We want to add a six-axis handling robot arm to our catalogue. It goes to integrators and machine shops that load and unload machine tools, and we expect to sell 3,000 a year. It has to carry 20 kg and reach 1,811 mm from the base's turning axis to the wrist centre. Customers hang loads off-centre, so the wrist must hold 44 N m about the forearm's length and about its bending axis, and 22 N m about the tool flange's axis. I want at least 150°/s on the three main axes and 320°/s on the three wrist axes, with repeatability of ±0.1 mm. It works two shifts a day.

It bolts to our standard riser: four M16 on a 300 mm square. Existing tools need eight M5 on a 64 mm circle, an 80 mm pilot, 1.5 mm deep, and a 5 mm dowel. Our present cabinet holds the controller and drives; it supplies 200 V three-phase, and average draw should stay at 1 kW. Complete with its tool, the arm should weigh under 290 kg so customers can lift it with what they have. Coolant hits the forearm and wrist, so those need IP67; IP54 will do elsewhere. If power fails, nothing may drop.

Please include a starter tool with two small grippers, so that one takes the finished part while the other brings the blank. Parts are 6 to 14 mm thick and weigh up to 0.5 kg, shop air is 6 bar, and the grip must hold if power or air fails. Customers keep tearing off hoses that snag on machine doors, so look after those. With the hoses connected I still need ±150° at the base, ±180° of forearm twist, ±120° of wrist bend and ±240° at the flange.

---

**What 20 kg at 1,811 mm asks**

I number the axes J1 (base) to J6 (flange). The load weighs 196 N, so 44 N m puts its centre 224 mm from the J5 axis, or 124 mm ahead of the flange. The 22 N m allows 112 mm off the J6 axis.

The links are 150 mm from J1 to J2, 790 mm to J3, then 250 mm up and 835 mm along to the wrist centre: 150 + 790 + √(835² + 250²) = 1,811.6 mm. Fully stretched, the load acts 1,886 mm from J2 and 1,096 mm from J3, giving 370 and 215 N m.

**Keeping hoses and motors out of each other's way**

| Choice | Alternative | Why it loses |
|---|---|---|
| J1 motor 120 mm beside the axis, hollow reducer | Motor on the axis | The harness must go round the 156 mm drum radius; 150° takes 408 mm of slack each way |
| J3 motor on the elbow | Motor in the turret with a parallel link | It saves 108 N × 0.79 m = 85 N m at J2, but a parallel link has dead points 180° apart; J3 swings 292° |
| Tool hoses through the forearm's centre | Hoses along its side | At 138 mm radius, 180° of twist takes 434 mm of slack each way |
| J2 reducer carries the arm alone | Spring balancer | The estimated static moment is 1,190 N m against 1,490 rated, so the extra moving part isn't needed |
| Two-start hypoid pairs at the wrist | Bevels of the same 20.5:1 | A 10-tooth, module 2 pinion needs a 410 mm wheel; the hypoid ring is 124 mm |

The wrist beam stands on one side only. This leaves the forearm's centre line open for a 40 mm conduit to the hollow wrist head.

**Six drives against their loads**

| Axis | Needed, N m | Rated / peak, N m | Speed | Motor speed |
|---|---|---|---|---|
| J1 | about 1,270 when starting | 980 / 2,450 | 195°/s | 3,924 rpm |
| J2 | about 1,190 static | 1,490 / 4,000 | 175°/s | 4,550 rpm |
| J3 | about 400 static | 412 / 1,029 | 180°/s | 4,230 rpm |
| J4, J5 | 44 static | 57 / 120 | 360°/s | 2,706 rpm |
| J6 | 22 static | 39 / 70 | 550°/s | 5,173 rpm |

Own weights and inertia are estimates. J1 turns about 187 kg m² to 3.4 rad/s in 0.5 s: 187 × 6.8 = 1,270 N m. J3 has the narrowest static margin.

J1 to J3 each have the same type of 12 N m motor, with cycloidal reductions of 36.75, 156 and 141:1. J1's spur pair of 28 and 92 teeth sits before its reducer. Its 0.16 mm of tooth play then becomes 0.16 × 1,811 / 92 / 36.75 = 0.09 mm at the wrist centre; after the reducer it would be 3.1 mm.

J4 to J6 each have the same type of 1.9 N m motor. A 20:44 spur pair and a 41-tooth ring on a two-start pinion give 45.1:1. With estimated efficiencies, 1.9 × 45.1 × 0.97 × 0.74 = 61.5 N m. J6 uses a 27-tooth ring and a 20:38 bevel pair, 56.4:1.

Every motor has a spring-closed brake. At J2 it holds 18 × 156 = 2,808 N m before losses. Brakes also hold a waiting arm without motor current, which helps the 1 kW average.

**Stops that can be renewed**

J1 turns ±170°. A block under the turret meets a steel post in the base 0.9° beyond. J2 and J3 have rubber rings on steel pins. After a crash the bent post or pin is drawn out and replaced; for the post, the turret must first be lifted off. At J2 the peak force is 4,000 / 0.185 = 21.6 kN, which is why the pin's socket joins both walls of the upper arm.

**Castings, gears and sheet at 3,000 a year**

| Pieces | Material | Process and what it asks |
|---|---|---|
| Base, turret | Cast iron | Sand casting: draft, cores, stock on the milled faces |
| Upper arm | Ductile iron | Cored sand casting; both reducer seats milled in one clamping |
| Elbow housing | Aluminium A356 | Sand casting with a core through the J4 head |
| Forearm, wrist beam, wrist head, drive housing, two covers | Aluminium A356 | Gravity die casting: drafted outsides; sand cores in forearm and beam |
| Gears and pinion shafts | 16MnCr5 | Turned; spur teeth hobbed, hypoid threads chased, ring and bevel teeth milled; hardened |
| Cable tubes, tool flange, guide bush | Steel C45 | Turned; seal tracks hardened and ground |
| Stop parts, J6 end plate | 42CrMo4 | Turned or milled from tempered bar |
| Seal plate, liner, tool parts except the fingers and cover | 6061-T6 | Turned, sawn or laser cut; the column's notch milled |
| Panel, brackets, two hoods, arm and tool covers, gripper fingers | S235 or DC01 | Laser cut, bent where needed |
| Gaskets, lead guide | NBR | Die cut; the guide moulded |

Iron stays below the elbow, where its weight loads J2 less. Aluminium starts at the elbow. The upper arm is ductile because it takes the J2 stop's blow through 6 mm walls.

Hypoid pinions are cylindrical so a lathe can chase them. The ring flanks are the crowned envelope of that thread. Each pinion has a needle bearing beside the mesh and a back-to-back angular-contact pair for thrust.

**Bought parts**

Motors, reducers, bearings, seals, connectors, valves and gripper cylinders are bought. The reducers have flanges drilled to our drawing. J4, J5 and J6 run on crossed-roller bearings, which take tilting and thrust in one row.

**Fourteen lines through the base**

Thirteen electrical leads and an air hose, tied into a 40 mm bundle, rise through J1's 62 mm tube. Four leads branch off to the J1 and J2 motors. The other ten lines loop round J2 in a sleeve, climb the upper arm under a cover and loop to the elbow.

The J5 and J6 leads pass J4 between two fixed tubes. The gap is (67 − 48) / 2 = 9.5 mm for leads of up to 8 mm. Beyond it, a free bow in the forearm takes up the twist. Four 6 mm tool hoses run inside the inner tube.

Behind the elbow, hoses and fittings reach 211 mm back and 299 mm up from the J3 axis, where a door could catch them. A 1.5 mm steel hood on the equipment plate gives them 220 and 308 mm. It's open below at the back, and in front, where the leads enter.

Outside the tool column's open side, the bunch of hose unions would stand out by 23 mm. They lie inside it, behind a sheet cover. The second gripper's hoses leave through a notch and run behind the same cover, which is open at the back but reaches more than 20 mm past them.

The starter tool opens to 16 mm between fingers and shuts to 4 mm. Air gives each gripper 120 N; at an assumed friction of 0.1 on two faces that is 24 N, against 5 N of part weight. Detented valves keep their position without power, and a non-return valve keeps the air in. A hose torn beyond the valves would still drop the part, so each cylinder has a closing spring. Holding a 6 mm part still takes 5 / (2 × 0.1) = 25 N, and the spring gives 50 N there. Fully open it pushes with 80 N, against the air's 120 N.

That isn't enough for fast moves. With J1 at full speed and the arm stretched, the part is drawn outward at 25 m/s², which takes 0.5 × √(25² + 9.8²) / (2 × 0.1) = 67 N, and braking takes more. A spring that strong would leave this cylinder too little force to open, so a larger one, or fingers shaped to the part, has to be worked out.

**Assembly from the floor up**

Stop post, cable tube and J1 reducer go into the base, followed by centre gear and turret. J2 and the upper arm come next, then the elbow with its J3 drive. The wrist is built on the bench and bolted to the forearm after its two motors are in. The forearm joins the elbow, then the J4 drive, inner harness, main harness, covers and tool follow. The elbow hood and the tool cover go on last, over the connected hoses.

**Check against the brief**

| Target | Verdict |
|---|---|
| 20 kg; 44, 44 and 22 N m | Wrist moments met one at a time by rating: 57, 57 and 39 N m; together to be tested, since J6's 22 N m can add 22 / 1.9 = 12 N m at J5; 20 kg at full stretch to be tested, since J3's estimated 400 N m is close to its 412; the parts beyond J3 must be weighed first, and if they take it over, J3 needs a larger reducer |
| 1,811 mm reach | Met |
| 150 and 320°/s | Met: slowest are 175 and 360°/s |
| Motion with hoses | Met in range: ±170°, ±200°, ±140° and ±270°; hose life to be tested |
| ±0.1 mm | To be tested with each point approached from the same side, as ISO 9283 measures repeatability; between approaches from both sides there is 0.2 + 0.09 + 0.53 = 0.82 mm of play from J5 and J1 alone |
| Under 290 kg | Met on estimate: 259 kg with tool. Lifting isn't shown: the one M10 eye bolt in the model takes 230 kg, so bolts for the base's two empty seats, and a pose that hangs level, have to be worked out |
| Riser and tool faces | Met: four 18 mm holes on a 300 mm square; eight M5 on 64 mm, an 80 mm pilot standing 2 mm proud for the tools' 1.5 mm, and a 5 mm dowel hole. Its place, 30 mm from the axis, must be compared with the existing tools |
| 200 V supply | Met for voltage: all six motors are 200 V. The cabinet's data must still confirm 20 A (55 A peak) for each of J1 to J3, 3.6 A (7.5 A peak) for each of J4 to J6, and 1.5 A at 90 V for the brakes |
| 1 kW average | To be tested |
| IP67 and IP54 | To be tested |
| Nothing drops; grip holds | Brakes, valves and closing springs provided; leakage and holding to be tested; grip missed if a tool hose tears in a fast move |
| Parts of 6 to 14 mm, 0.5 kg | Met for size, 4 to 16 mm, and for static weight; grip in fast moves to be tested. The grippers stand 92 mm apart and wider parts would touch, so the width has to be asked |
| Hoses protected | Met along the forearm, behind the elbow and at the tool; missed under the J4 head, where leads and air hose run in the open for about 330 mm, at J2 and J3, where the sleeves loop clear of the arm, and at the wrist, where the conduit is exposed for about 230 mm. Needed are a guard under the head that clears the J4 drive, and tear-resistant jackets on the J2 and J3 sleeves and the wrist conduit, where rigid guards would stand in the arm's way. The jackets' fabric, and how their ends are held, have to be worked out. A pull test must show that the jackets hold, and the wrist jacket's weight eats into J3's margin |
| Two shifts | Not shown: at 16 hours a day, 6,500 h of full load on the pinion thrust bearings is 406 days. Bearing, gear and reducer lives have to be worked out for a real cycle, with larger thrust bearings if theirs is short |
| 3,000 a year | Processes suit it; capacity to be confirmed |

These weak spots stay open until you've agreed to them:

- At full stretch, the controller must take 0.5 s to bring J1 and J2 to speed, to spare the J1 reducer's bearings.
- J5 turns J6, so the controller corrects for it. Both at top speed in the adding direction would need 6,955 rpm from a 6,000 rpm motor, so it must slow them.
- Wrist backlash is about 3 arcmin at J4 and J5, or 0.2 mm at 224 mm. There are no encoders on the output side. J1 adds 0.09 mm from its spur pair and 0.53 mm from its reducer, if that has the usual 1 arcmin at 1,811 mm. Programs should therefore come to an exact point from the same side each time. If customers can't work that way, J1 and the wrist need encoders on the output side.
- The pinion thrust bearings last an estimated 6,500 h at continuous rated torque and full speed.
- Changing a J5 or J6 motor means taking the wrist off.
- The starter grippers aren't for 20 kg loads.

The model that follows still lacks the hoses' jackets, their guard under the J4 head, the base's two eye bolts and a grip that outlasts a torn hose in fast moves, and can't be released without them.

design.py (build123d, millimetres) builds the pieces and their assembly, and ends with product, the parts list, where each made piece names the folder of its shop programs. Its other words: bodies: what moves as one, the first standing still; joins: how the copies of a body hold; joints: a tree, each at 0 in the pose drawn; after: joints that move first; stops: copies that meet at the end of a range; loops: pins that close a linkage; couples: gears, screws, belts and cables; cables: drawn only; order: each copy with the way it comes from, and how far; show: about six seconds of the product at work; stands: false if it is held, hung or bolted down; mounted: what a wall, door or bench holds; carries: the load of its use; yearly: how many are made in a year; spec: the ratings, loads, sizes and flows of such a product; drives: what moves each axis; tools: tool points with their payload. Part 1 of 5:

FILE: design.py
"""Six-axis handling robot with a hollow wrist: 20 kg payload, 1811 mm reach, with its valve plate and two-gripper tool."""
from dataclasses import dataclass
from functools import cache
from math import acos, asin, atan2, copysign, cos, degrees, hypot, pi, radians, sin, sqrt, tan

from build123d import *


# ---------------------------------------------------------------- axes and pose
J2_OUT, J2_HIGH, UPPER_ARM, J4_UP, FOREARM, FLANGE_OUT = 150, 525, 790, 250, 835, 100
J1, J2, J3, J4, J5, J6 = 9, -8.5, 1.5, 0, 97, -25
DRAFT, STOCK, LEAD_IN = 1.5, 2, 0.5
EDGE_BREAK = 0.3  # on the open edges of pieces too large to tumble; on castings and sheet it is cut but not drawn
SHUT_OFF, DOWEL_SLIP = 4, 0.5  # lean of die faces that shut on each other, and a second dowel's room each way in its slot
PITCH = {3: 0.5, 4: 0.7, 5: 0.8, 6: 1, 8: 1.25, 10: 1.5, 12: 1.75, 16: 2}
CLEAR = {3: 3.4, 4: 4.5, 5: 5.5, 6: 6.6, 8: 9, 10: 11, 12: 13.5, 16: 18}
CAP_HEAD = {3: (5.5, 2.5), 4: (7, 3), 5: (8.5, 4), 6: (10, 5), 8: (13, 6), 10: (16, 8), 12: (18, 10), 16: (24, 14)}  # ISO 4762: head, key


def polar(radius, angle, centre=(0, 0)):
    return centre[0] + radius * cos(radians(angle)), centre[1] + radius * sin(radians(angle))


def bolt_circle(diameter, count, first=0.0, centre=(0, 0)):
    return [polar(diameter / 2, first + 360 * k / count, centre) for k in range(count)]


def grid(us, vs):
    return [(u, v) for u in us for v in vs]


# ---------------------------------------------------------------- motors
BIG_SQUARE, BIG_PILOT, BIG_CIRCLE, BIG_SHAFT, BIG_FLANGE = 130, 110, 145, 19, 14
BIG_STATOR, BIG_BRAKE, BIG_LONG, BIG_CAP = 170, 229, 235, 26
BIG_SHOULDER, BIG_TIP = 10, 30
SMALL_SQUARE, SMALL_PILOT, SMALL_CIRCLE, SMALL_SHAFT = 60, 50, 70, 9
SMALL_STATOR, SMALL_BRAKE, SMALL_LONG, SMALL_SHOULDER, SMALL_TIP = 100, 125, 147, 12, 26

# ---------------------------------------------------------------- gears
J1_MODULE, J1_PINION, J1_WHEEL, J1_REDUCER = 2, 28, 92, 36.75
J2_REDUCER, J3_REDUCER = 156, 141
SPUR_MODULE, SPUR_PINION, SPUR_WHEEL = 1, 20, 44
SPUR_CENTRES = SPUR_MODULE * (SPUR_PINION + SPUR_WHEEL) / 2
PRESSURE, BACKLASH = 20, 0.08
WHEEL_BORE, WHEEL_BOSS, WHEEL_HUB, WHEEL_LONG, PINION_LONG, SPUR_ROOM, MOTOR_WALL = 12, 22, 7, 16, 14.5, 25, 8
BEVEL_MODULE, BEVEL_PINION, BEVEL_WHEEL, BEVEL_FACE = 2, 20, 38, 8
# Shims set each hypoid and bevel mesh to 0.02 of backlash: 2 arcmin at J4 and J5, 3 at J6, and 1 more from the spur pair
FLANK_PLAY, CROWN = 0.01, 0.01
# A picked shim under each outer ring of the wrist's main and thrust bearings lets it stand proud by the nip, so that its cap clamps it
SHIM, NIP, THRUST_SHIM = 0.3, 0.15, (25.1, 34.8, 0.5)
# Another lies on the spigot of each large ring gear and of the tool flange, picked so that they clamp the inner ring as they seat on the journal
J4_INNER_SHIM, WRIST_INNER_SHIM = (90.1, 100, SHIM), (70.1, 78, SHIM)
CORD, FACE_CORD, FACE_GROOVE, SEAL_WASHER = 2, 1.5, (2, 1.15), (5.7, 9, 1)  # O-rings on pilots and in faces, the latter's groove, and a bonded seal for M5
# The hypoid pinions are cylindrical, so that a lathe can chase them
WORM_R, WORM_PITCH, WORM_FLANK, ADDENDUM, DEDENDUM = 9, 6, 25, 1.6, 2.1


@dataclass(frozen=True)
class Hypoid:
    """An offset gear set; hand is 1 for a right-hand pinion, and thread is its span from the ring's centre."""
    teeth: int
    starts: int
    hand: int
    offset: float
    inner: float
    outer: float
    thread: tuple

    @property
    def ratio(self):
        return self.teeth / self.starts


LARGE_SET = Hypoid(41, 2, -1, 26.5, 48, 62, (42, 60))  # J4 and J5
SMALL_SET = Hypoid(27, 2, 1, 20, 32, 44, (22, 42))  # J6
COLLAR, NOSE_BEARING = 69, 70  # along each pinion shaft, from the ring's centre
SHAFT_NECK, NECK_FILLET = 13.6, 3  # 220 MPa in the worse of its two fillets at 77 N m on the ring, and 340 at the peak
# At rated torque and full speed (1460 N of thrust, 1230 rpm) the 40 degree pair lasts 6500 h and the needle bearing 24000 h.
NOSE_SIZE, THRUST_SIZE = (22, 30, 16), (15, 35, 22)  # NK 22/16, and two 7202 B back to back
NOSE_SEAT, NOSE_WAY, PINION_WAY, SHAFT_BODY = NOSE_SIZE[1] - 0.04, 31.5, 24, 20.4
RING_SEAT, RING_SPIGOT, RING_FLOOR, RING_SCREW = 15.5, 18.5, 4, 9.5  # below a large ring's pitch plane

# ---------------------------------------------------------------- base and J1
FOOT, FOOT_HOLES, FOOT_HIGH, DRUM_R, DRUM_HIGH = 343, 300, 22, 156, 236
BOX_WIDE, BOX_HIGH, PANEL_X, PANEL_THICK = 252, 202, -160, 6
PANEL_SCREWS = grid((-108, 108), (44, 116, 188))
SOCKET_AT, AIR_AT, EARTH_AT = (30, 148), (-70, 150), (-80, 100)
SOCKET_SHELL, SOCKET_FLANGE = (120, 43, 27), (140, 43, 4)  # the bulkhead housing of a heavy-duty connector, size 24 B
SOCKET_CUT_OUT, SOCKET_SCREWS = (108, 35), grid((-65, 65), (-16, 16))  # size 24 B
# Its frame holds six modules, from the right: two for signals, one for the brakes, and three for a large and a small motor each
SOCKET_FRAME, FRAME_BACK, MODULE_PITCH, MODULE_SIZE = (106, 34, 42), 8, 14.7, (14.2, 32, 8)
MODULES = grid([MODULE_PITCH * (k - 2.5) for k in range(6)], (0,))
BATTERY_AT = (-8, 86)
J1_CARRIER_Z, J1_CARRIER, J1_CARRIER_SCREWS = 248, 170, bolt_circle(130, 8, 22.5)
J1_CASE, J1_PILOT, J1_CASE_CIRCLE = 250, 199, 233
J1_CASE_SCREWS = [polar(J1_CASE_CIRCLE / 2, a) for a in (3, 14, 25, 42, 57, 123, 135, 156, 177, 198, 216, 235, 274, 285)]  # clear of the pinion and the shoulder wall
J1_TUBE, J1_TUBE_BORE, J1_GEAR_Z, J1_GEAR_SCREWS = 70, 62, 323, bolt_circle(112, 6)
TURRET_Z, DECK_Z, MOTOR_SEAT_Z, GEAR_ROOF_Z, TURRET_PARTING = 312, 356, 360, 340, -62
J1_MOTOR_AT = (0, J1_MODULE * (J1_PINION + J1_WHEEL) / 2)
J1_COLLAR, TUBE_SEAL, TUBE_SEAL_DEEP = (80, 10), (J1_TUBE, 90, 8), 48
BASE_TOOLING = [polar(118, a) for a in (-15, 45, 105, 135, 180, 225, 270, 315)]
# New grease goes in beside the J1 pinion and drives the old down through the reducer, into a gallery under it and out of the base's left side
GALLERY, OUTLET_Z, OUTLET_RIB, CARRIER_WAYS = (92, 106, 3), 221, 22, bolt_circle(103, 4)
# A block under the turret meets a post in the base 0.9 degrees past J1's range. The post bears the drive's peak torque (17 kN) unbent;
# a crash at full speed and reach (1070 J) bends its neck by 32 degrees at 30 kN, and it is then drawn out and renewed
STOP_R, STOP_WAY, STOP_SEAT_Z, STOP_BOSS_R, STOP_DEEP, STOP_TAPER = 142, 14, 240, 45, 105, (26, 16)
STOP_POST, STOP_FOOT, STOP_PLAY, POST_SCREW_Z, POST_SCREW = 25, 40, 0.04, 175, (8, 20)  # J2's pin has the same neck and foot
BLOCK_R, BLOCK_WIDE, BLOCK_LONG, BLOCK_DEEP, BLOCK_NOSE, BLOCK_OUT, BLOCK_FILLET = 140, 25, 72, 14, 20, 24, 4  # its foot lies in the turret like a key
STOP_SCREWS = grid((0,), ((BLOCK_WIDE - BLOCK_LONG) / 2, (BLOCK_LONG - BLOCK_WIDE) / 2))
EYE_AT, BASE_EYES, EYE_SEAT, TRAY_X, TRAY_Z, TRAY_TIE_Y = (-153, 10), grid((-138,), (-106, 106)), 26, -90, 353, -112
TRAY_SCREWS = grid((TRAY_X - 18, TRAY_X + 18), (-75,))
POST_AT, POST_SCREWS, HOOD_SCREWS = (-92, 12), grid((22,), (-18, 18)), grid((-18, 18), (26,))
HOOD_TOP, HOOD_SIDE, HOOD_FAR, THIN, BRACKET = 538, -39, 50, 2, 4

# ---------------------------------------------------------------- J2, upper arm and J3
SHOULDER_R, J2_MOTOR_Y, J2_CASE_Y, J2_CARRIER_Y = 132, -28, -85, -148
J2_PILOT, J2_CASE, J2_CASE_THICK, J2_CARRIER = 202, 238, 23, 160
J2_CASE_SCREWS, J2_CARRIER_SCREWS = bolt_circle(220, 16, 11.25), bolt_circle(128, 12, 15)
GREASE_AT, WALL_BLEND, WALL_BLEND_OUT = (8, 489), 26, 106
# Under the J2 motor a buttress thickens the shoulder wall from the deck to the hub, and takes the arm's sideways swing off the rib
WALL_FOOT, BUTTRESS_X, BUTTRESS_Y, BUTTRESS_TOP, BUTTRESS_R = 335, 54, J2_MOTOR_Y - 2, 510, 5
WALL_FRONT = [(138, WALL_FOOT, 8), (232, 432, 8)]
# A rubber ring on a pin in the upper arm meets the turret's two lugs just past J2's range. The pin bears the drive's peak torque (22 kN) unbent;
# a crash at full speed and reach (800 J with the fall) bends it by 22 degrees at 38 kN, in a relief in its boss, and it is then renewed
J2_PIN_AT, J2_PIN_BOSS, J2_PIN_DEEP, J2_PIN_TAPER, J2_PIN_OUT, J2_RELIEF, J2_BUMPER = (-6, 185), 76, 94, (37, 30), 32, 54, (42, 24)
ARM_INNER, ARM_OUTER, ARM_PARTING, ARM_WALL, POCKET_Y, ELBOW_R, ELBOW_HUB_Y = -120, -222, -136, 6, -170, 85, -150
ARM_ROWS = [  # height above J2, half width at the parting, half width outside, outer face, corner radius
    (0, 116, 92, -214, 12), (60, 112, 100, ARM_OUTER, 12), (130, 93, 87, ARM_OUTER, 13), (200, 78, 74, ARM_OUTER, 14),
    (270, 74, 71, ARM_OUTER, 14), (640, 74, 71, ARM_OUTER, 14), (720, 77, 73, ARM_OUTER, 14), (UPPER_ARM, 82, 77, ARM_OUTER, 14)]
ARM_COVER_SCREWS, ARM_COVER_Y, ARM_TIES, TIE_SPAN = grid((-44, 44), (200, 588)), -247, (118, 142, 246, 546, 656, 680), 43
ARM_COVER_HOLES, RAMP_BLEND = grid((-44, 44), (222, 570)), 9
J3_MOTOR_Y, J3_CASE_Y, J3_CARRIER_Y = -35, -92, -123
J3_PILOT, J3_CASE, J3_CASE_THICK, J3_CARRIER = 133, 159, 16, 110
J3_CASE_SCREWS, J3_CARRIER_SCREWS = bolt_circle(146, 12), bolt_circle(80, 8, 22.5)

# ---------------------------------------------------------------- elbow and J4
ELBOW_PARTING, ELBOW_END, CHEEK_Y, SHELF_Z, HEAD_BACK, HEAD_FRONT, HEAD_UNDER = -48, -103, -84, 102, 94, 222, 145
HEAD = [(ELBOW_PARTING, 105, 14), (-97, 40, 10), (-97, -40, 10), (ELBOW_PARTING, -111, 10), (104, -107, 10), (122, -45, 14), (100, 40, 14), (34, 102, 14)]
REAR_SCREWS = [(-46, 88), (84, 47), (84, -88), (-42, -90)]
PLATE_SCREWS, PLATE_THICK, BUMPER_AT = grid((-40, -18), (-25, 105)), 8, (106, 45)
J3_RANGE, BUMPER = (-82, 210), (30, 16)
J3_RIB, J3_RIB_Y, J3_OVERRUN = 20, -88, 2  # the bumper meets a rib on the upper arm just past each end of the range
# Its pin bears the drive's peak torque (9 kN) unbent; a crash (180 J with the fall) bends it by 17 degrees at 17 kN, in a relief under the bumper
J3_PIN, J3_PIN_DEEP, J3_RELIEF, J3_PIN_BOSS, J3_BOSS_Y = 16, 68, (28, 20), 36, -10
VALVE_AT, BLOCK_AT = (-90, 44), (28, 10)
J4_BEARING, J4_BEARING_X, J4_SEAL = (90, 130, 16), 172, (100, 120, 10)
# The J4 cable tube is pressed into the seal plate and stands still, like J1's; the forearm's journal turns clear of it, with a seal ahead of the bearing
J4_TUBE, J4_TUBE_BORE, J4_TUBE_MOUTH, J4_TUBE_X, J4_TUBE_LONG, J4_COLLAR = 70, 67, (66, 14), 116, 89, (J1_COLLAR[0], 12)
JOURNAL_BORE, JOURNAL_SEAL, JOURNAL_SEAL_X = J4_TUBE + 0.6, (J4_TUBE, 81, 4.2), 194  # the groove is ISO 7425-2
J4_CLAMP_SCREWS, J4_RING_SCREWS = bolt_circle(141, 8), bolt_circle(80, 12, 15)
SEAL_PLATE, SEAL_PLATE_X, SEAL_PLATE_THICK, SEAL_PILOT, SEAL_PLAY, SEAL_PLATE_SCREWS = 176, 121, 8, (155, 7), 0.18, bolt_circle(165, 6, 30)
J4_PINION_AT = (J4_BEARING_X - RING_SEAT - WORM_R, LARGE_SET.offset)
DRIVE_NOSE, DRIVE_TOP, DRIVE_DEEP, DRIVE_SCREWS = 38, 37, 52, grid((-28, 28), (-22,)) + grid((-22, 22), (68,))
HOUSING_SCREWS, HOUSING_GRIP, DRIVE_DOWELS = grid((-12, 12), (61,)), 30, grid((-30, 30), (20,))
RETAINER_R, RETAINER_BORE, RETAINER_THICK = 21.5, 29, 4
RETAINER_SCREWS = bolt_circle(2 * RETAINER_R, 4, 45)
NECK_Y, STAY_SCREWS, STAY_X = -93, grid((178,), (108, 128)), 230

# ---------------------------------------------------------------- forearm, J5 and J6
NECK_X, SEAM_Y, MOTOR_X, MOUTH_X, WRIST_X, FOREARM_WALL = 224, -98, 582, 612, 636, 7
GASKET_SHEET, GASKET, FOAM, FOAM_GAP = 1, 0.8, 3, 2  # free and squeezed
TIGHT, WEAR_SLEEVE = 0.09, 0.28  # interference of the pressed tubes, wall of the seals' sleeves
FOREARM_ROWS = [  # x, left side, right side, half height, crown line, fullness left and right
    (NECK_X, 55, -62, 56, -4, 0.56, 0.62), (260, 52, -68, 58, -10, 0.58, 0.7), (295, 47, -80, 63, -30, 0.62, 0.76),
    (327, 43, -98, 70, -58, 0.66, 0.8), (360, 40, -120, 76, -82, 0.69, 0.8), (400, 38, -134, 77, -90, 0.69, 0.8),
    (450, 38, -138, 77, -90, 0.69, 0.8), (WRIST_X + 5, 38, -138, 77, -90, 0.69, 0.8)]
# The journal's bore runs on past its shoulder, and opens in a cone to the forearm's wall
NECK_BORE, THROAT_X, THROAT_LONG, THROAT_FLARE, THROAT_BLEND = 84, 240, 45, 35, 30
WINDOW_X, WINDOW_HALF = 360, 64
SIDE_SCREWS = grid((377, 444, 512, 563), (-70, 70)) + grid((349,), (-36, 36))
# The liner is fast to the rear cover, and the forearm turns round its front end on a bush behind a seal
LINER, LINER_BORE, LINER_X, LINER_BUSH, LINER_SEAL, LINER_SEAL_X = 48, 45, 93, (48.2, 52, 12), (48, 58, 4), 605
REAR_HOLE, REAR_COVER_THICK, LINER_FLANGE_THICK, LINER_SCREWS = 80, 4, 4, bolt_circle(94, 3, 90)
POWER, WRIST_POWER, LEAD, AIR, HOSE, WIRE, CONDUIT = 11, 8, 5.5, 8, 6, 3, 40
# The J5 and J6 leads are a harness of their own: from sockets beside the head, through a grommet, under a tie on the liner, straight and at rest
# between liner and J4 cable tube to a guide in the tube's mouth, and from there free to two clamps in the forearm
WRIST_LEADS, LEAD_WAYS, LEAD_R, LEAD_BEND, LEAD_TIE_X = (WRIST_POWER, LEAD) * 2, (144, 168, 192, 216), (LINER + WRIST_POWER) / 2 + 0.1, 3 * WRIST_POWER, 112
GUIDE_END, GUIDE_NOSE, GUIDE_COLLAR, GUIDE_SQUEEZE = J4_TUBE_X + J4_TUBE_LONG + 3, J4_TUBE_MOUTH[1] + 3, 5, 0.4
PORT_X, PORT_Z, PORT_WIDE, PORT_DEEP, PORT_LANES, GROMMET_Y = 103, -60, 38, 18, (-12, -4, 4, 12), (84, 108)
JUNCTION, JUNCTION_SCREWS, JUNCTION_THICK, SOCKET_NUT = grid((150,), [PORT_Z + 3 * z for z in PORT_LANES]), grid((82,), (-55, -35)), 3, 6
BRIDGE_X, BRIDGE_Y, CLAMP_SIZE = 372, -62, (14, 42, 18)
EQUIPMENT_X, EQUIPMENT_SEATS = (499, 590), ((-68, 75.5), (-23, 66.5))
J5_BEARING, J5_BEARING_Y, J5_SEAL, HUB_BORE = (70, 100, 13), -75, (80, 95, 5), 47  # J6 takes the same bearing and seal
J5_CLAMP_SCREWS, J5_RING_SCREWS = bolt_circle(113, 6), bolt_circle(58.5, 8)
CROSS_SIZE, CROSS_CUPS, CROSS_SHIM = (25, HUB_BORE, 33), 26, (25.1, 35, 1)  # two 32005 X back to back with their spacers; DIN 988
J5_PITCH_Y, J6_PITCH_Y = J5_BEARING_Y - RING_SEAT, -96
J5_SHAFT_AT, J6_SHAFT_AT = (J5_PITCH_Y - WORM_R, LARGE_SET.offset), (J6_PITCH_Y - WORM_R, -SMALL_SET.offset)
J5_MOTOR_WAY, J6_MOTOR_WAY = 7, -19  # from each shaft to its motor
WRIST_SHAFTS = [(J5_SHAFT_AT, J5_MOTOR_WAY), (J6_SHAFT_AT, J6_MOTOR_WAY)]
J5_MOTOR_AT, J6_MOTOR_AT = (polar(SPUR_CENTRES, way, at) for at, way in WRIST_SHAFTS)
WRIST_RETAINER_SCREWS = [polar(RETAINER_R, a, at) for at, ways in ((J5_SHAFT_AT, (-15, 60, 215)), (J6_SHAFT_AT, (-72, 15, 135))) for a in ways]
SPACER = WRIST_X - NIP - MOTOR_X - MOTOR_WALL - SPUR_ROOM
OUTER_BOLTS, INNER_BOLTS, WRIST_DOWELS, WRIST_FLANGE = grid((-114,), (-55, 55)), grid((-35.5,), (-47, 47)), grid((-72,), (-64, 64)), 12
BEAM_PARTING, BOSS_R, BOSS_Y, SLANT, SLANT_Y = -96, 76, -55, 12, -114
BEAM_ROWS = [
    (WRIST_X - 4, -25, -138, 77, BEAM_PARTING, 0.92, 0.77), (650, -26, -138, 77, BEAM_PARTING, 0.92, 0.77),
    (678, -56, -137, 74, BEAM_PARTING, 0.8, 0.78), (705, -68, -136, 71, BEAM_PARTING, 0.72, 0.8),
    (760, -68, -134, 69, BEAM_PARTING, 0.72, 0.8), (FOREARM - 10, -66, -132, 66, BEAM_PARTING, 0.72, 0.8)]
CAP_OUTLINE = [(0, 0, 75), (-65, 20, 22), (-65, -20, 22)]
CAP_SCREWS, CAP_RIM = [polar(70, a) for a in (30, 90, 270, 330)] + grid((-67,), (-29, 29)) + [(-71, 0)], 4
HEAD_R, HEAD_LIP_R, HEAD_REAR, HEAD_WALL, J6_BEARING_X = 51, 61, 4, 12, 79
HEAD_BLEND = 6  # all round the joint of the wrist head's barrel and hub
J6_CAP_SCREWS, J6_CAP_THICK, FLANGE_SCREWS = bolt_circle(110, 6, 30), 6, bolt_circle(60, 8, 22.5)[1:]
FLANGE, FLANGE_BORE, FLANGE_THICK, TOOL_HOLES, TOOL_DOWEL = 80, 50, 12, bolt_circle(64, 8), polar(30, 22.5)  # 8 x M5 on PCD 64, 80 h7, 5 H7
BUSH_SEAT, BUSH_BORE, BUSH_END, BUSH_SEAL, BUSH_SEAL_X = 52, 45, 32, (50, 58, 4), 27
ADAPTER_THICK, COLUMN, COLUMN_WALL, COLUMN_LONG, TOOL_PLATE_THICK = 15, 80, 10, 220, 10
COLUMN_SCREWS, GRIPPERS = grid((-35, 35), (-30, 30)), (-22, 70)
# Two guards of bent sheet keep machine doors off the hoses: a hood on the equipment plate, and a cover on the tool column's open side
GUARD, ELBOW_HOOD, ELBOW_HOOD_SCREWS = 1.5, (-220, -62, 82, 200, 308), grid((-125, 50), (-73, 211))  # inside the hood: back, right, front, left, roof
HOSE_NOTCH, TOOL_COVER, TOOL_COVER_SCREWS = -168, (95, 10, -145), grid((-35, 35), (-185, -40))  # the cover's side, its rear edge, and the top of its wide part


# ================================================================ sketches and features
def half_section(points):
    """Half of a round piece, from (radius, height) points, in the XZ plane."""
    with BuildSketch(Plane.XZ) as sketch:
        with BuildLine():
            Polyline(*points, close=True)
        make_face()
    return sketch.sketch


def rounded(corners):
    """The corner circles of a polygon of (u, v, radius) corners; hollow corners get a negative radius."""
    if sum(a[0] * b[1] - b[0] * a[1] for a, b in zip(corners, corners[1:] + corners[:1])) < 0:
        corners = corners[::-1]
    circles = []
    for k, (u, v, r) in enumerate(corners):
        a, b = ((Vector(*corners[i % len(corners)][:2]) - Vector(u, v)).normalized() for i in (k - 1, k + 1))
        centre = Vector(u, v) + (a + b) * (r / abs(a.cross(b).Z))
        circles.append((centre.X, centre.Y, copysign(r, b.cross(a).Z)))
    return circles


def oblong(u0, v0, u1, v1, r):
    return rounded([(u0, v0, r), (u1, v0, r), (u1, v1, r), (u0, v1, r)])


def belt(circles, inset=0.0):
    """The face within a line that runs anticlockwise round (u, v, radius) circles."""
    circles = [(u, v, r - inset) for u, v, r in circles]
    pairs = list(zip(circles, circles[1:] + circles[:1]))
    ways = [degrees(atan2(b[1] - a[1], b[0] - a[0]) - acos((a[2] - b[2]) / hypot(b[0] - a[0], b[1] - a[1]))) for a, b in pairs]
    edges = []
    for k, (a, b) in enumerate(pairs):
        if a[2]:
            turn = (ways[k] - ways[k - 1]) % copysign(360, a[2])
            edges.append(Edge.make_three_point_arc(*(polar(a[2], ways[k - 1] + turn * t, a) for t in (0, 0.5, 1))))
        edges.append(Edge.make_line(polar(a[2], ways[k], a), polar(b[2], ways[k], b)))
    return Face(Wire(edges))


def strip(line, thick, radius):
    """The section of bent sheet that lies to the left of a line of corner points."""
    ways = [(Vector(*b) - Vector(*a)).normalized() for a, b in zip(line, line[1:])]
    near, far = [], []
    for point, a, b in zip(line, ways[:1] + ways, ways + ways[-1:]):
        across, turn = Vector(*point) + Vector(-a.Y - b.Y, a.X + b.X) * (thick / (1 + a.dot(b))), a.cross(b).Z
        near.append((*point, radius + thick * (turn > 0) if turn else 0))
        far.append((across.X, across.Y, radius + thick * (turn < 0) if turn else 0))
    return belt(rounded(near + far[::-1]))


@dataclass
class Side:
    """A flat place on a piece: the plane that it is sketched on, and the way out of the metal."""
    plane: Plane
    out: Vector

    def at(self, place=(0, 0), depth=0.0):
        return Location(Plane(self.plane.from_local_coords(tuple(place[:2])) - self.out * depth, self.plane.x_dir, self.out))

    def sketch(self, face, depth=0.0):
        return Pos(self.out * -depth) * (self.plane * face)

    def deeper(self, depth):
        return Side(Plane(self.plane.origin - self.out * depth, self.plane.x_dir, self.plane.z_dir), self.out)


def side(name, level, centre=(0, 0)):
    """The side that looks along "+X", "-Y" and so on; places on it are the other two of x, y, z, from centre."""
    flat, unit = {"X": (Plane.YZ, Vector(1, 0, 0)), "Y": (Plane.XZ, Vector(0, 1, 0)), "Z": (Plane.XY, Vector(0, 0, 1))}[name[1]]
    return Side(Plane(unit * level + flat.from_local_coords(centre), flat.x_dir, flat.z_dir), unit * (1 if name[0] == "+" else -1))


def prism(on, circles, height):
    return Solid.extrude(on.sketch(belt(circles)), on.out * height)


def pad(on, circles, height, edge=0.0, draft=DRAFT):
    """A drafted boss that stands on a side, with its top edge rounded."""
    with BuildPart() as boss:
        loft([on.sketch(belt(circles)), on.sketch(belt(circles, height * tan(radians(draft))), -height)], ruled=True)
        if edge:
            fillet(boss.faces().sort_by(Axis((0, 0, 0), on.out))[-1].edges(), edge)
    return boss.part


def pads(axis, parting, circles, low, high, edge=0.0, draft=DRAFT):
    """A wall that is drafted both ways from the parting."""
    return [pad(side("-" + axis, parting), circles, parting - low, edge, draft), pad(side("+" + axis, parting), circles, high - parting, edge, draft)]


def hub(on, corners):
    """A round body about a side's centre, from (radius, height, corner radius) points."""
    return Solid.revolve(Plane.XZ * belt(rounded(corners)), 360, Axis.Z).moved(on.at())


def rod(on, place, diameter, height):
    return Solid.make_cylinder(diameter / 2, height, Plane(on.at(place)))


def faired(rows, count):
    """Rows at even steps, on curves through the given ones that never overshoot them."""
    rates = [[(v - u) / (b[0] - a[0]) for u, v in zip(a, b)] for a, b in zip(rows, rows[1:])]
    slopes = [rates[0], *([2 * p * q / (p + q) if p * q > 0 else 0 for p, q in zip(a, b)] for a, b in zip(rates, rates[1:])), rates[-1]]
    for i in range(count):
        x = rows[0][0] + (rows[-1][0] - rows[0][0]) * i / (count - 1)
        k = max(j for j in range(len(rates)) if rows[j][0] <= x)
        h = rows[k + 1][0] - rows[k][0]
        t = (x - rows[k][0]) / h
        yield [a + (b - a) * t * t * (3 - 2 * t) + h * t * (1 - t) * (p * (1 - t) - q * t) for a, b, p, q in zip(rows[k], rows[k + 1], slopes[k], slopes[k + 1])]


def oval(x, left, right, half, crown, full_left, full_right, parted="Z"):
    """A section of the forearm or the beam: four curved quarters that lean away from the parting by the draft."""
    edges, lean = [], tan(radians(DRAFT))
    for y, full, z, order in ((left, full_left, half, 1), (right, full_right, half, -1), (right, full_right, -half, 1), (left, full_left, -half, -1)):
        dy = copysign(half * full * lean, crown - y) * (parted == "Z")
        dz = copysign((y - crown) * full * lean, -z) * (parted == "Y")
        edges.append(Edge.make_bezier(*[(x, y, 0), (x, y + dy, z * full), (x, crown + (y - crown) * full, z + dz), (x, crown, z)][::order]))
    return Face(Wire(edges))


@dataclass
class Facing:
    """A face milled flat: all that stands on the side between two corners is taken off."""
    name: str
    on: Side
    corners: tuple
    stock: float = 4

    def cut(self):
        extrude(self.on.sketch(belt(oblong(*self.corners, 0))), self.stock, dir=self.on.out, mode=Mode.SUBTRACT)


@dataclass
class Pocket:
    """A milled pocket whose floor is the side."""
    name: str
    on: Side
    circles: list
    stock: float

    def cut(self):
        extrude(self.on.sketch(belt(self.circles)), self.stock, dir=self.on.out, mode=Mode.SUBTRACT)


@dataclass
class Bore:
    """A round seat from mouth to depth below the side; rough is what is open before it is cut. A fit has a lead-in where a cutter reaches it."""
    name: str
    on: Side
    d: float
    depth: float
    rough: float = 0
    mouth: float = 0
    place: tuple = (0, 0)
    fit: bool = True
    lead_in: bool = True

    def cut(self):
        r = self.d / 2
        lead = [(r + LEAD_IN, 0), (r + LEAD_IN, -self.mouth), (r, -self.mouth - LEAD_IN)][not self.mouth:] if self.fit and self.lead_in else [(r, 0)]
        where = self.on.at(self.place)
        revolve(where * half_section([(0, 0), *lead, (r, -self.depth), (0, -self.depth)]), where.z_axis, mode=Mode.SUBTRACT)


@dataclass
class Spigot:
    """A journal left standing from mouth to depth below the side; all round it is cleared to the diameter rough, down to a flange with that much stock."""
    name: str
    on: Side
    d: float
    depth: float
    rough: float
    mouth: float = 0
    flange: float = 0

    def cut(self):
        r, far, where = self.d / 2, self.rough / 2, self.on.at()
        ring = [(r - LEAD_IN, -self.mouth), (far, -self.mouth), (far, -self.depth), (r, -self.depth), (r, -self.mouth - LEAD_IN)]
        revolve(where * half_section(ring), where.z_axis, mode=Mode.SUBTRACT)


@dataclass
class Groove:
    """A ring-shaped groove from mouth to depth below the side: in the face itself, or, with a mouth, in the wall of a bore."""
    name: str
    on: Side
    inner: float
    outer: float
    depth: float
    mouth: float = 0

    def cut(self):
        near, far, where = self.inner / 2, self.outer / 2, self.on.at()
        revolve(where * half_section([(near, -self.mouth), (far, -self.mouth), (far, -self.depth), (near, -self.depth)]), where.z_axis, mode=Mode.SUBTRACT)


@dataclass
class Holes:
    """Drilled holes. thread: (size, depth); head: (diameter, height) of a counterbore that stands on the side; sink: a countersink's diameter."""
    name: str
    on: Side
    places: list
    d: float
    depth: float
    thread: tuple = None
    head: tuple = None
    sink: float = 0
    reamed: bool = False

    def cut(self):
        r, wide = self.d / 2, (self.thread[0] if self.thread else self.d) / 2
        points = [(0, self.head[1]), (self.head[0] / 2, self.head[1]), (self.head[0] / 2, 0)] if self.head else [(0, 0)]
        points += [(self.sink / 2, 0), (wide, wide - self.sink / 2)] if self.sink else [(wide, 0)]
        if self.thread:
            points += [(wide, -self.thread[1]), (r, -self.thread[1])]
        points += [(r, -self.depth), (0, -self.depth - r * tan(radians(20)))]
        hole = Solid.revolve(half_section(points).face(), 360, Axis.Z)
        with Locations(*(self.on.at(p) for p in self.places)):
            add(hole, mode=Mode.SUBTRACT)


def tapped(name, on, places, size, depth, head=None):
    return Holes(name, on, places, round(size - PITCH[size] + 0.01, 1), depth + 2 * PITCH[size], (size, depth), head)


def tooling_holes(on, places, size, depth):
    """Tapped through holes by which a casting is screwed down for milling."""
    return tapped("tooling holes", on, places, size, depth)


def clear(name, on, places, size, depth, sunk=0.0):
    """Clearance holes for cap screws, whose heads lie in a counterbore if metal stands sunk high on the side."""
    return Holes(name, on, places, CLEAR[size], depth, head=(CAP_HEAD[size][0] + (2 if size > 6 else 1), sunk) if sunk else None)


def countersunk(name, on, places, size, depth):
    return Holes(name, on, places, CLEAR[size], depth, sink=round(2.24 * size + 0.1, 1))  # ISO 10642


def hole_and_slot(on, places, size, depth):
    """The seats of two dowels: a reamed hole locates the piece, and a slot that points at it keeps the piece from turning."""
    first, second = places
    way = degrees(atan2(second[1] - first[1], second[0] - first[0]))
    return [Holes("dowel", on, [first], size, depth, reamed=True),
            Pocket("dowel slot", on.deeper(depth), [(*polar(slip, way, second), size / 2) for slip in (-DOWEL_SLIP, DOWEL_SLIP)], depth)]


def machine(features):
    for feature in features:
        feature.cut()


def steps(start, lands, inside=False, edge=LEAD_IN):
    """The line of a turned piece along (diameter, end) lands, with a lead-in at every outer corner."""
    way, points = -1 if inside else 1, []
    for k, (d, end) in enumerate(lands):
        drops = [way * (d - lands[i][0]) / 2 if 0 <= i < len(lands) else 9 for i in (k - 1, k + 1)]
        points += [(d / 2 - way * edge, start), (d / 2, start + edge)] if drops[0] > 1.5 * edge > 0 else [(d / 2, start)]
        points += [(d / 2, end - edge), (d / 2 - way * edge, end)] if drops[1] > 1.5 * edge > 0 else [(d / 2, end)]
        start = end
    return points[::way]


def turned(start, outside, inside=None, edge=LEAD_IN):
    """The closed half section of a turned piece."""
    return steps(start, outside, edge=edge) + (steps(start, inside, True, edge) if inside else [(0, outside[-1][1]), (0, start)])


def grooved(diameter, middle, end):
    """The lands of a pilot with the groove of a 2 mm O-ring."""
    return [(diameter, middle - 1.35), (diameter - 3.2, middle + 1.35), (diameter, end)]


# ================================================================ castings: skin as cast, cored room, machined features
PANEL_OUTLINE, PANEL_WINDOW = oblong(-118, 33, 118, 198, 6), oblong(-98, 48, 98, 182, 14)


def stop_boss():
    return pad(side("+Z", -3), [(*polar(STOP_R, STOP_WAY + way), STOP_BOSS_R) for way in (-2, 2)], STOP_SEAT_Z + 6, 2, 1)


@cache
def base_skin():
    floor, lean = side("+Z", -3), tan(radians(DRAFT))
    top = DRUM_R - DRUM_HIGH * lean
    with BuildPart() as skin:
        add(pad(floor, oblong(-FOOT / 2, -FOOT / 2, FOOT / 2, FOOT / 2, 20), FOOT_HIGH + 5, 4))
        add(hub(side("+Z", 0), [(0, 0, 0), (DRUM_R + 12, 0, 0), (DRUM_R + 11, 23, 0), (DRUM_R, 34, 20), (top, DRUM_HIGH, 10), (104, DRUM_HIGH, 5),
                                (100, J1_CARRIER_Z + 7, 0), (0, J1_CARRIER_Z + 7, 0)]))
        add(pad(floor, oblong(PANEL_X - 8, -BOX_WIDE / 2, -50, BOX_WIDE / 2, 12), BOX_HIGH + 3, 4))
        add(stop_boss())
        for angle in (-45, 45):  # gussets to the front feet
            loft([Rot(0, 0, angle) * Pos(0, 0, z) * belt(oblong(130, -half, reach, half, 4)) for z, half, reach in ((20, 10, 192), (190, 6, 149))], ruled=True)
    return skin.part


@cache
def base_room():
    with BuildPart() as room:
        add(hub(side("+Z", 0), [(0, -6, 0), (DRUM_R - 11, -6, 0), (DRUM_R - 17, DRUM_HIGH - 12, 12), (27, DRUM_HIGH - 12, 0), (27, 260, 0), (0, 260, 0)]))
        add(rod(side("-Z", DRUM_HIGH), polar(STOP_R, STOP_WAY), 2 * STOP_BOSS_R - 6, STOP_DEEP + 8), mode=Mode.SUBTRACT)
        add(prism(side("+Z", OUTLET_Z - OUTLET_RIB / 2), oblong(-OUTLET_RIB / 2, 39, OUTLET_RIB / 2, DRUM_R, 8), OUTLET_RIB), mode=Mode.SUBTRACT)
        add(prism(side("+X", PANEL_X - 12), PANEL_WINDOW, 110))
        add(prism(side("-X", PANEL_X + GASKET - STOCK), oblong(-128, 28, 128, BOX_HIGH + 2, 1), 12))
    return room.part


PANEL_FACE, BASE_ROOF, STOP_SEAT = side("-X", PANEL_X), side("-Z", DRUM_HIGH - 10), side("+Z", STOP_SEAT_Z, polar(STOP_R, STOP_WAY))
FLOOR_BOLTS = grid((-FOOT_HOLES / 2, FOOT_HOLES / 2), (-FOOT_HOLES / 2, FOOT_HOLES / 2))
J1_OUTLET = side("+Y", 150.5, (0, OUTLET_Z))
POST_WAY = Vector(*polar(1, STOP_WAY))
POST_FLANK = Side(Plane((*polar(STOP_R + (STOP_FOOT - STOP_PLAY) / 2, STOP_WAY), POST_SCREW_Z), (0, 0, 1), POST_WAY), POST_WAY)
BASE = [
    tooling_holes(side("+Z", DRUM_HIGH), BASE_TOOLING, 8, 16),  # plugged afterwards
    Facing("sole", side("-Z", 0), (-176, -176, 188, 176), 3.5),
    clear("carrier screws", BASE_ROOF, J1_CARRIER_SCREWS, 12, 27, sunk=3),
    Facing("top", side("+Z", J1_CARRIER_Z + 4), (-103, -103, 103, 103), 3),
    Bore("stop boss", STOP_SEAT.deeper(-3), STOP_FOOT + 16, 3, fit=False),
    Bore("stop post", STOP_SEAT, STOP_FOOT, STOP_DEEP),
    tapped("post screw", POST_FLANK.deeper(-22), [(0, 0)], POST_SCREW[0], 25),
    Bore("carrier pilot", side("+Z", J1_CARRIER_Z + 4), J1_CARRIER, 4, 54),
    Bore("tube seat", side("+Z", J1_CARRIER_Z + 4), J1_COLLAR[0], J1_COLLAR[1] + 4, 54, 4),
    Bore("cable way", side("+Z", J1_CARRIER_Z + 4), J1_TUBE_BORE, 29, 54, J1_COLLAR[1] + 4, fit=False),
    Groove("grease gallery", side("+Z", J1_CARRIER_Z), *GALLERY),
    Holes("grease way", side("+Z", J1_CARRIER_Z), [(0, (GALLERY[0] + GALLERY[1]) / 4)], 6.6, J1_CARRIER_Z - OUTLET_Z + 2),
    Holes("grease outlet", J1_OUTLET, [(0, 0)], 8.5, 100, (10, 11)),
    Holes("floor bolts", side("+Z", FOOT_HIGH), FLOOR_BOLTS, CLEAR[16], FOOT_HIGH + 1, head=(32, 3)),
    tapped("eye bolt seats", side("+Z", BOX_HIGH - 2), BASE_EYES, 10, 20, head=(EYE_SEAT, 3)),  # DIN 580 M10
    Facing("panel face", PANEL_FACE.deeper(GASKET), (-130, 28, 130, BOX_HIGH + 4), STOCK),
    tapped("panel screws", PANEL_FACE.deeper(GASKET), PANEL_SCREWS, 6, 11)]


def make_base():
    with BuildPart() as base:
        add(base_skin())
        add(base_room(), mode=Mode.SUBTRACT)
        machine(BASE)
    return base.part


def turret_side(name, level):
    return side(name, level, (J2_OUT, J2_HIGH))


def deck(corners, low, high, edge):
    """A slab of the turret, whose top falls and bottom rises by one degree to both sides of the parting."""
    with BuildPart() as slab:
        for way in (1, -1):
            half = Solid.extrude(Pos(0, 0, low - 9) * belt(rounded(corners)), (0, 0, high - low + 18))
            half = half.split(Plane((0, TURRET_PARTING, high), z_dir=(0, *polar(1, -90 - way))))
            half = half.fillet(edge, half.faces().sort_by(Axis.Z)[-1].edges())
            add(half.split(Plane((0, TURRET_PARTING, low), z_dir=(0, *polar(1, 90 + way)))).split(Plane((0, TURRET_PARTING, 0), z_dir=(0, way, 0))))
    return slab.part


@cache
def turret_skin():
    p = TURRET_PARTING
    with BuildPart() as skin:
        add(deck([(-174, p, 200), (-172, -86, 12), (-128, -90, 10), (-70, -136, 70), (70, -136, 60), (146, p - 14, 30), (136, 50, 90), (80, 118, 20), (76, 194, 22),
                  (-76, 194, 22), (-79, 134, 10), (-112, 100, 60), (-171, 22, 14)], TURRET_Z - 5.8, DECK_Z, 4))
        add(deck([(-95, p - 10, 10), (74, p - 10, 10), (69, 189, 14), (-69, 189, 14), (-71, 62, 8), (-92, 48, 8)], GEAR_ROOF_Z, MOTOR_SEAT_Z + 7, 3))
        add(pads("Y", p, rounded([(-26, WALL_FOOT, 8), *WALL_FRONT, (150, 556, 8), (-6, 550, 8), (-20, 478, 40)]), -82, -44, 5))
        add(pad(side("+Y", p), rounded([(BUTTRESS_X, WALL_FOOT, 8), *WALL_FRONT, (BUTTRESS_X, BUTTRESS_TOP, 8)]), BUTTRESS_Y - p, BUTTRESS_R))
        add(hub(turret_side("+Y", 0), [(0, J2_CASE_Y - 3, 0), (SHOULDER_R - 1, J2_CASE_Y - 3, 5), (SHOULDER_R, p, 0), (SHOULDER_R - 0.5, -48, 8),
                                       (98, J2_MOTOR_Y + 3, 0), (0, J2_MOTOR_Y + 3, 0)]))
        add(pad(side("-Y", p), rounded([(-52, 447, 7), (-38, 418, 7), (4, 444, 7), (-8, 474, 7)]), 52, 4))  # J2's rear stop and its rib
        add(pad(side("-Y", p), rounded([(-40, 340, 6), (-8, 340, 6), (-14, 445, 6), (-36, 435, 6)]), 46, 4))
        blend = {-78: [(-2, 466, 8), (-12, 425, 8), (18, 446, 12)], -108: [(-13, 461, 5), (-16, 443, 5), (-6, 446, 5)]}
        loft([side("-Y", y).sketch(belt(circles)) for y, circles in blend.items()], ruled=True)  # the stop flares into the wall
        with BuildSketch(Plane.XZ.rotated((0, 0, -103))):  # and the wall into the deck
            with Locations((WALL_BLEND_OUT, DECK_Z - 2.5 + WALL_BLEND)):
                Rectangle(WALL_BLEND + 2, WALL_BLEND + 2, align=Align.MAX)
                Circle(WALL_BLEND, mode=Mode.SUBTRACT)
        revolve(axis=Axis.Z, revolution_arc=54)
        add(pads("Y", p, rounded([(120, 322, 6), (203, 322, 6), (187, 370, 6), (125, 378, 6)]), p - 52, -46, 3))  # J2's front stop
        add(hub(side("-Y", p, GREASE_AT), [(0, 0, 0), (14, 0, 0), (13, 29, 2), (0, 29, 0)]))  # grease boss
        loft([side("+Y", y).sketch(belt(oblong(87 - half, 335, 87 + half, high, 5))) for y, half, high in ((-50, 10, 425), (62, 7, 350))], ruled=True)
        fillet(skin.edges().filter_by(Axis.X).sort_by_distance((WALL_FRONT[0][0], BUTTRESS_Y, DECK_Z))[0], BUTTRESS_R)  # the buttress's foot
        add(hub(turret_side("+Y", 0), [(0, -90, 0), (98, -90, 0), (97, p - 1, 5), (51, p - 1, 0), (52.5, -20, 0), (0, -20, 0)]), mode=Mode.SUBTRACT)
    return skin.part


@cache
def turret_room():
    return hub(side("+Z", 0), [(0, 300, 0), (95, 300, 0), (95, GEAR_ROOF_Z - 3, 4), (38, GEAR_ROOF_Z - 3, 0), (38, 372, 0), (0, 372, 0)])


BIG_SCREWS = bolt_circle(BIG_CIRCLE, 4, 45)
TURRET_SOLE, J1_MOTOR_SEAT = side("-Z", TURRET_Z), side("+Z", MOTOR_SEAT_Z, J1_MOTOR_AT)
BLOCK_SEAT = Side(Plane((*polar(-BLOCK_R, STOP_WAY), TURRET_Z + BLOCK_DEEP), (*polar(1, STOP_WAY), 0), (0, 0, 1)), Vector(0, 0, -1))

J2_CASE_SEAT, J2_MOTOR_SEAT = turret_side("-Y", J2_CASE_Y), turret_side("+Y", J2_MOTOR_Y)
J1_PLUG, J2_PLUG = side("+Y", 194, (0, 334)), side("-Y", -89.5, GREASE_AT)
J1_VENT, J2_INLET = side("+Z", 365.8, (62, 14)), side("+Y", J2_MOTOR_Y, (J2_OUT, J2_HIGH + 82))
TURRET = [
    Facing("sole", TURRET_SOLE, (-178, -140, 150, 198), 6),
    Bore("reducer pilot", TURRET_SOLE, J1_PILOT, GEAR_ROOF_Z - TURRET_Z, 76),
    Bore("centre gear bearing", TURRET_SOLE, 100, 38, 76, 28),
    Bore("tube seal", TURRET_SOLE, TUBE_SEAL[1], TUBE_SEAL_DEEP, 76, 38),
    Pocket("stop block", BLOCK_SEAT, [(*at, BLOCK_WIDE / 2 + 0.05) for at in STOP_SCREWS], BLOCK_DEEP),
    tapped("stop screws", BLOCK_SEAT, STOP_SCREWS, 8, 19),
    tooling_holes(TURRET_SOLE.deeper(-8), [(-162, -22), (-155, -68), (-86, 104), (86, 100)], 8, 55),
    Bore("reducer face", J2_CASE_SEAT.deeper(-3), 2 * SHOULDER_R - 1, 3, 194, fit=False),
    Bore("reducer pilot", J2_CASE_SEAT, J2_PILOT, 37, 102),
    tapped("reducer screws", J2_CASE_SEAT, J2_CASE_SCREWS, 8, 20),
    Holes("wall tooling holes", J2_CASE_SEAT, bolt_circle(244, 4), 6.8, J2_MOTOR_Y - J2_CASE_Y),
    tapped("spare port", J2_PLUG, [(0, 0)], 10, 11, head=(16, 2)),  # blind: the grease goes in beside the motor
    Facing("J2 motor face", J2_MOTOR_SEAT, (-106, -106, 106, 106), 3),
    Bore("J2 motor pilot", J2_MOTOR_SEAT, BIG_PILOT, 21, 102),
    tapped("J2 motor screws", J2_MOTOR_SEAT, BIG_SCREWS, 8, 14),
    tapped("J2 grease inlet", J2_INLET, [(0, 0)], 10, 23),
    tapped("grease vent", J1_VENT, [(0, 0)], 10, 29),
    tapped("grease inlet", J1_PLUG, [(0, 0)], 10, 11),
    Holes("grease way", J1_PLUG, [(0, 0)], 6.6, 44),
    Pocket("J1 motor face", J1_MOTOR_SEAT, oblong(-76, -68, 76, 74, 11), 6),
    Bore("J1 motor pilot", J1_MOTOR_SEAT, BIG_PILOT, 8),
    Bore("pinion room", J1_MOTOR_SEAT, 66, 41, 0, 8, fit=False),
    tapped("J1 motor screws", J1_MOTOR_SEAT, BIG_SCREWS, 8, 14),
    clear("case screws", side("+Z", GEAR_ROOF_Z), J1_CASE_SCREWS, 10, 29, sunk=28),
    Pocket("post seat", side("+Z", MOTOR_SEAT_Z), oblong(-106, -32, -54, 54, 11), 7),
    tapped("post screws", side("+Z", MOTOR_SEAT_Z, POST_AT), POST_SCREWS, 6, 11),
    Pocket("tray seat", side("+Z", TRAY_Z), oblong(TRAY_X - 35, -150, TRAY_X + 35, -60, 11), 14),
    Pocket("tie relief", side("+Z", TRAY_Z - 2), [(TRAY_X + x, TRAY_TIE_Y, 10.5) for x in (-22, 22)], 2),
    tapped("tray screws", side("+Z", TRAY_Z), TRAY_SCREWS, 6, 10),
    tapped("eye bolt", side("+Z", TRAY_Z), [EYE_AT], 10, 20, head=(EYE_SEAT, 3))]  # DIN 580 M10


def make_turret():
    with BuildPart() as turret:
        add(turret_skin())
        add(turret_room(), mode=Mode.SUBTRACT)
        machine(TURRET)
    return turret.part


def arm_section(z, wide, narrow, outer, r, wall=0):
    """Across the upper arm: widest at the parting, with a flat outer face."""
    right = [(narrow - wall, outer + wall, r - wall / 2), (wide - wall, ARM_PARTING, 0), (wide - wall - 1, ARM_INNER - wall, 10 - wall * 0.7)]
    return Pos(0, 0, z) * belt(rounded(right + [(-u, v, c) for u, v, c in right[::-1]]))


def j3_rib_ends():
    """The round ends of the rib, on the circle that the bumper runs on."""
    radius, way = hypot(*BUMPER_AT), degrees(atan2(*BUMPER_AT[::-1]))
    past = J3_OVERRUN + 2 * degrees(asin((BUMPER[0] + J3_RIB) / 4 / radius))
    return [(*polar(radius, way + end + copysign(past, end), (0, UPPER_ARM)), J3_RIB / 2) for end in J3_RANGE]


@cache
def upper_arm_skin():
    with BuildPart() as skin:
        loft([arm_section(*row) for row in faired(ARM_ROWS, 20)])
        ramp = rounded([(-226, 680, 0), (-222.5, 712, 40), (ELBOW_HUB_Y + 2, UPPER_ARM + 1, 0), (-240, UPPER_ARM + 1, 0)])
        add(prism(side("+X", -100), ramp, 200), mode=Mode.SUBTRACT)
        fillet(skin.edges(Select.NEW).filter_by(GeomType.LINE, reverse=True), RAMP_BLEND)
        add(hub(side("-Y", 0), [(0, 98, 0), (SHOULDER_R - 1, 98, 3), (SHOULDER_R, -ARM_PARTING, 0), (SHOULDER_R - 0.5, 146, 30), (99, 219, 8), (0, 219, 0)]))
        add(hub(side("-Y", 0, (0, UPPER_ARM)), [(0, 116, 0), (ELBOW_R - 0.5, 116, 4), (ELBOW_R, -ARM_PARTING, 0), (ELBOW_R - 0.5, -ELBOW_HUB_Y, 10), (0, -ELBOW_HUB_Y, 0)]))
        add(pad(side("+Y", ARM_INNER - 2), j3_rib_ends(), J3_RIB_Y - ARM_INNER + 2, 2, 1))
        add(pad(side("-Y", -160), oblong(-121, -6, -96, 6, 5), 44, 2))  # rib that shows J2's zero
        add(hub(side("-Y", 0), [(0, 96, 0), (123.5, 96, 0), (122.5, 122, 3), (106, 122, 3), (105.5, 135, 2), (0, 135, 0)]), mode=Mode.SUBTRACT)  # skirt over the reducer
        add(pad(side("-Y", POCKET_Y - 2), [(0, 0, 86), (62, 70, 18), (-62, 70, 18)], 56, draft=-2), mode=Mode.SUBTRACT)
        scoop = [oblong(-54, 728, 54, 830, 16), oblong(-50, 660, 50, 850, 30)]
        loft([side("-Y", ELBOW_HUB_Y - 1).sketch(belt(scoop[0], 7)), side("-Y", -226).sketch(belt(scoop[1]))], ruled=True, mode=Mode.SUBTRACT)
    return skin.part


@cache
def upper_arm_room():
    with BuildPart() as room:
        loft([arm_section(*row, ARM_WALL) for row in list(faired(ARM_ROWS, 20))[4:-4]])
        loft([Pos(0, 0, z) * belt(oblong(-half, -212, half, inner, 10)) for z, half, inner in ((60, 58, -180), (110, 66, -178), (175, 62, -132))], ruled=True)
        loft([Pos(0, 0, z) * belt(oblong(-half, outer, half, inner, 10)) for z, half, outer, inner in ((615, 60, -210, -131), (690, 46, -190, -131), (730, 40, -186, -158))], ruled=True)
        add(rod(side("+Y", ARM_OUTER), J2_PIN_AT, J2_PIN_BOSS, ARM_INNER - ARM_OUTER), mode=Mode.SUBTRACT)  # the stop pin's boss joins both walls
    return room.part


J2_CARRIER_SEAT, J3_CARRIER_SEAT = side("+Y", J2_CARRIER_Y + 4), side("+Y", J3_CARRIER_Y + 4, (0, UPPER_ARM))
J2_BOLT_SEAT, J3_BOLT_SEAT, ARM_FACE = side("-Y", POCKET_Y), side("-Y", -140, (0, UPPER_ARM)), side("-Y", ARM_OUTER)
J2_PIN_SEAT, J2_SCREW_SEAT = side("+Y", ARM_INNER, J2_PIN_AT), side("-Y", ARM_OUTER - 0.2, J2_PIN_AT)
UPPER_ARM_CUTS = [
    Holes("tooling holes", ARM_FACE, [(22, 148), (0, 400), (0, 640)], 8.5, ARM_INNER - ARM_OUTER + 1),  # also vent the core
    Bore("reducer room", J2_CARRIER_SEAT.deeper(-10), 206, 10, fit=False),
    Bore("J2 carrier pilot", J2_CARRIER_SEAT, J2_CARRIER, 4),
    Bore("stop pin relief", J2_PIN_SEAT.deeper(-1), J2_RELIEF, J2_PIN_TAPER[1] + 1, fit=False),
    Bore("stop pin", J2_PIN_SEAT, STOP_FOOT, J2_PIN_DEEP, mouth=J2_PIN_TAPER[1]),
    countersunk("stop pin screw", J2_SCREW_SEAT, [(0, 0)], 6, 9),
    Pocket("gate pad", side("+Y", ARM_PARTING - 16), [(-22, -SHOULDER_R - 8, 10.5), (22, -SHOULDER_R - 8, 10.5)], 55),
    Bore("elbow hub", J3_CARRIER_SEAT.deeper(-3), 2 * ELBOW_R + 4, 3, fit=False),
    Bore("J3 carrier pilot", J3_CARRIER_SEAT, J3_CARRIER, 4),
    clear("J2 carrier screws", J2_BOLT_SEAT, J2_CARRIER_SCREWS, 12, 23, sunk=3),
    clear("J3 carrier screws", J3_BOLT_SEAT, J3_CARRIER_SCREWS, 10, 18, sunk=12),
    tapped("J2 grease plug", J2_BOLT_SEAT, [(0, 0)], 10, 25.5, head=(16, 3)),
    tapped("J3 grease plug", J3_BOLT_SEAT, [(0, 0)], 10, 20.5, head=(16, 12)),
    tapped("equipment hole", ARM_FACE, [(56, 140)], 5, 14),
    tapped("cover screws", ARM_FACE, ARM_COVER_SCREWS, 8, 13)]


def make_upper_arm():
    with BuildPart() as arm:
        add(upper_arm_skin())
        add(upper_arm_room(), mode=Mode.SUBTRACT)
        machine(UPPER_ARM_CUTS)
    return arm.part


def head_side(name, level):
    return side(name, level, (0, J4_UP))


@cache
def elbow_skin():
    p, left = ELBOW_PARTING, side("+Y", ELBOW_PARTING)
    with BuildPart() as skin:
        add(prism(head_side("+X", HEAD_BACK - 8), rounded([(u, v, r * (u != p)) for u, v, r in HEAD]), 150))
        ends = [(HEAD_BACK - 5, p), (HEAD_BACK - 2, -110), (HEAD_FRONT + 2, -110), (HEAD_FRONT + 5, p), (HEAD_FRONT + 1.5, 130), (HEAD_BACK - 1.9, 130)]
        add(prism(side("+Z", 100), rounded([(*corner, 0) for corner in ends]), 300), mode=Mode.INTERSECT)
        add(hub(side("+X", 0, (p, J4_UP - 50)), [(0, 80, 0), (180, 80, 0), (180, 183, 0), (143, 229, 0), (0, 229, 0)]), mode=Mode.INTERSECT)
        cheek = rounded([(-108, SHELF_Z + 5, 6), (-104, -60, 20), (0, -66, 20), (100, -12, 30), (176, -18, 10), (196, 55, 30), (190, SHELF_Z + 5, 6)])
        add(pads("Y", p, cheek, CHEEK_Y, p + 5, 4, 1))
        add(pads("Y", p, oblong(HEAD_BACK + 2, 92, 192, 235, 8), NECK_Y, p + 6, 4))  # neck
        add(hub(side("+Y", 0), [(0, J3_CASE_Y - 2, 0), (ELBOW_R, J3_CASE_Y - 2, 2), (ELBOW_R + 2, p, 0), (ELBOW_R + 1, J3_MOTOR_Y + 2, 2), (0, J3_MOTOR_Y + 2, 0)]))
        add(pad(side("-Y", CHEEK_Y + 2), oblong(-94, -8, -78, 24, 3), CHEEK_Y - J3_CASE_Y + 4))  # pad for J3's zero mark
        add(pad(left, [(*BUMPER_AT, J3_PIN_BOSS / 2), (100, 78, J3_PIN_BOSS / 2)], J3_BOSS_Y - p, 4))  # the stop pin's boss, hung from the shelf
        shelf = rounded([(-106, SHELF_Z + 4.5, 6), (-106, 84, 6), (108, 84, 8), (108, 150, 6), (91, 150, 6), (91, 134, 8), (70, SHELF_Z + 4.5, 8)])
        add([pad(left, shelf, 171, 2, 1), pad(side("-Y", p), shelf, 4, 2, 1), pad(left, oblong(-46, 68, 46, 94, 5), 17, 1.5)])
        loft([side("+Y", y).sketch(belt(oblong(-98 - half, low, -98 + half, 100 - (y - p) / 40, 3))) for y, half, low in ((p, 7, -35), (100, 4, 86))], ruled=True)  # gusset
        add(pad(side("-Y", -62), oblong(133, 140, 168, 200, 5), 36, draft=-2), mode=Mode.SUBTRACT)  # pocket in the neck
        add(pad(side("+Y", 72), oblong(132, 163, 212, 184, 8), 60, draft=-2), mode=Mode.SUBTRACT)
        add(pad(side("-Y", CHEEK_Y + 12), rounded([(-92, 88, 5), (-92, 26, 4), (-68, 68, 50), (-30, 88, 2)]), 14, draft=-3), mode=Mode.SUBTRACT)
        add(hub(side("+Y", 0), [(0, -96, 0), (64.5, -96, 0), (63, -56, 4), (52.5, -56, 0), (52, p, 0), (53, -30, 0), (0, -30, 0)]), mode=Mode.SUBTRACT)
    return skin.part


@cache
def elbow_room():
    with BuildPart() as room:
        add(hub(head_side("+X", 0), [(0, 84, 0), (85, 84, 0), (85, SEAL_PLATE_X - 2, 3), (74, SEAL_PLATE_X - 2, 0), (74, J4_BEARING_X - 2, 3),
                                     (55, J4_BEARING_X - 2, 0), (55, 195, 0), (80, 195, 4), (80, 207, 4), (55, 207, 0), (55, 232, 0), (0, 232, 0)]))
        add(prism(side("-X", ELBOW_END), oblong(-87, -62, 125, 109, 1), 8))  # a flat end for the casting to stand on
    return room.part
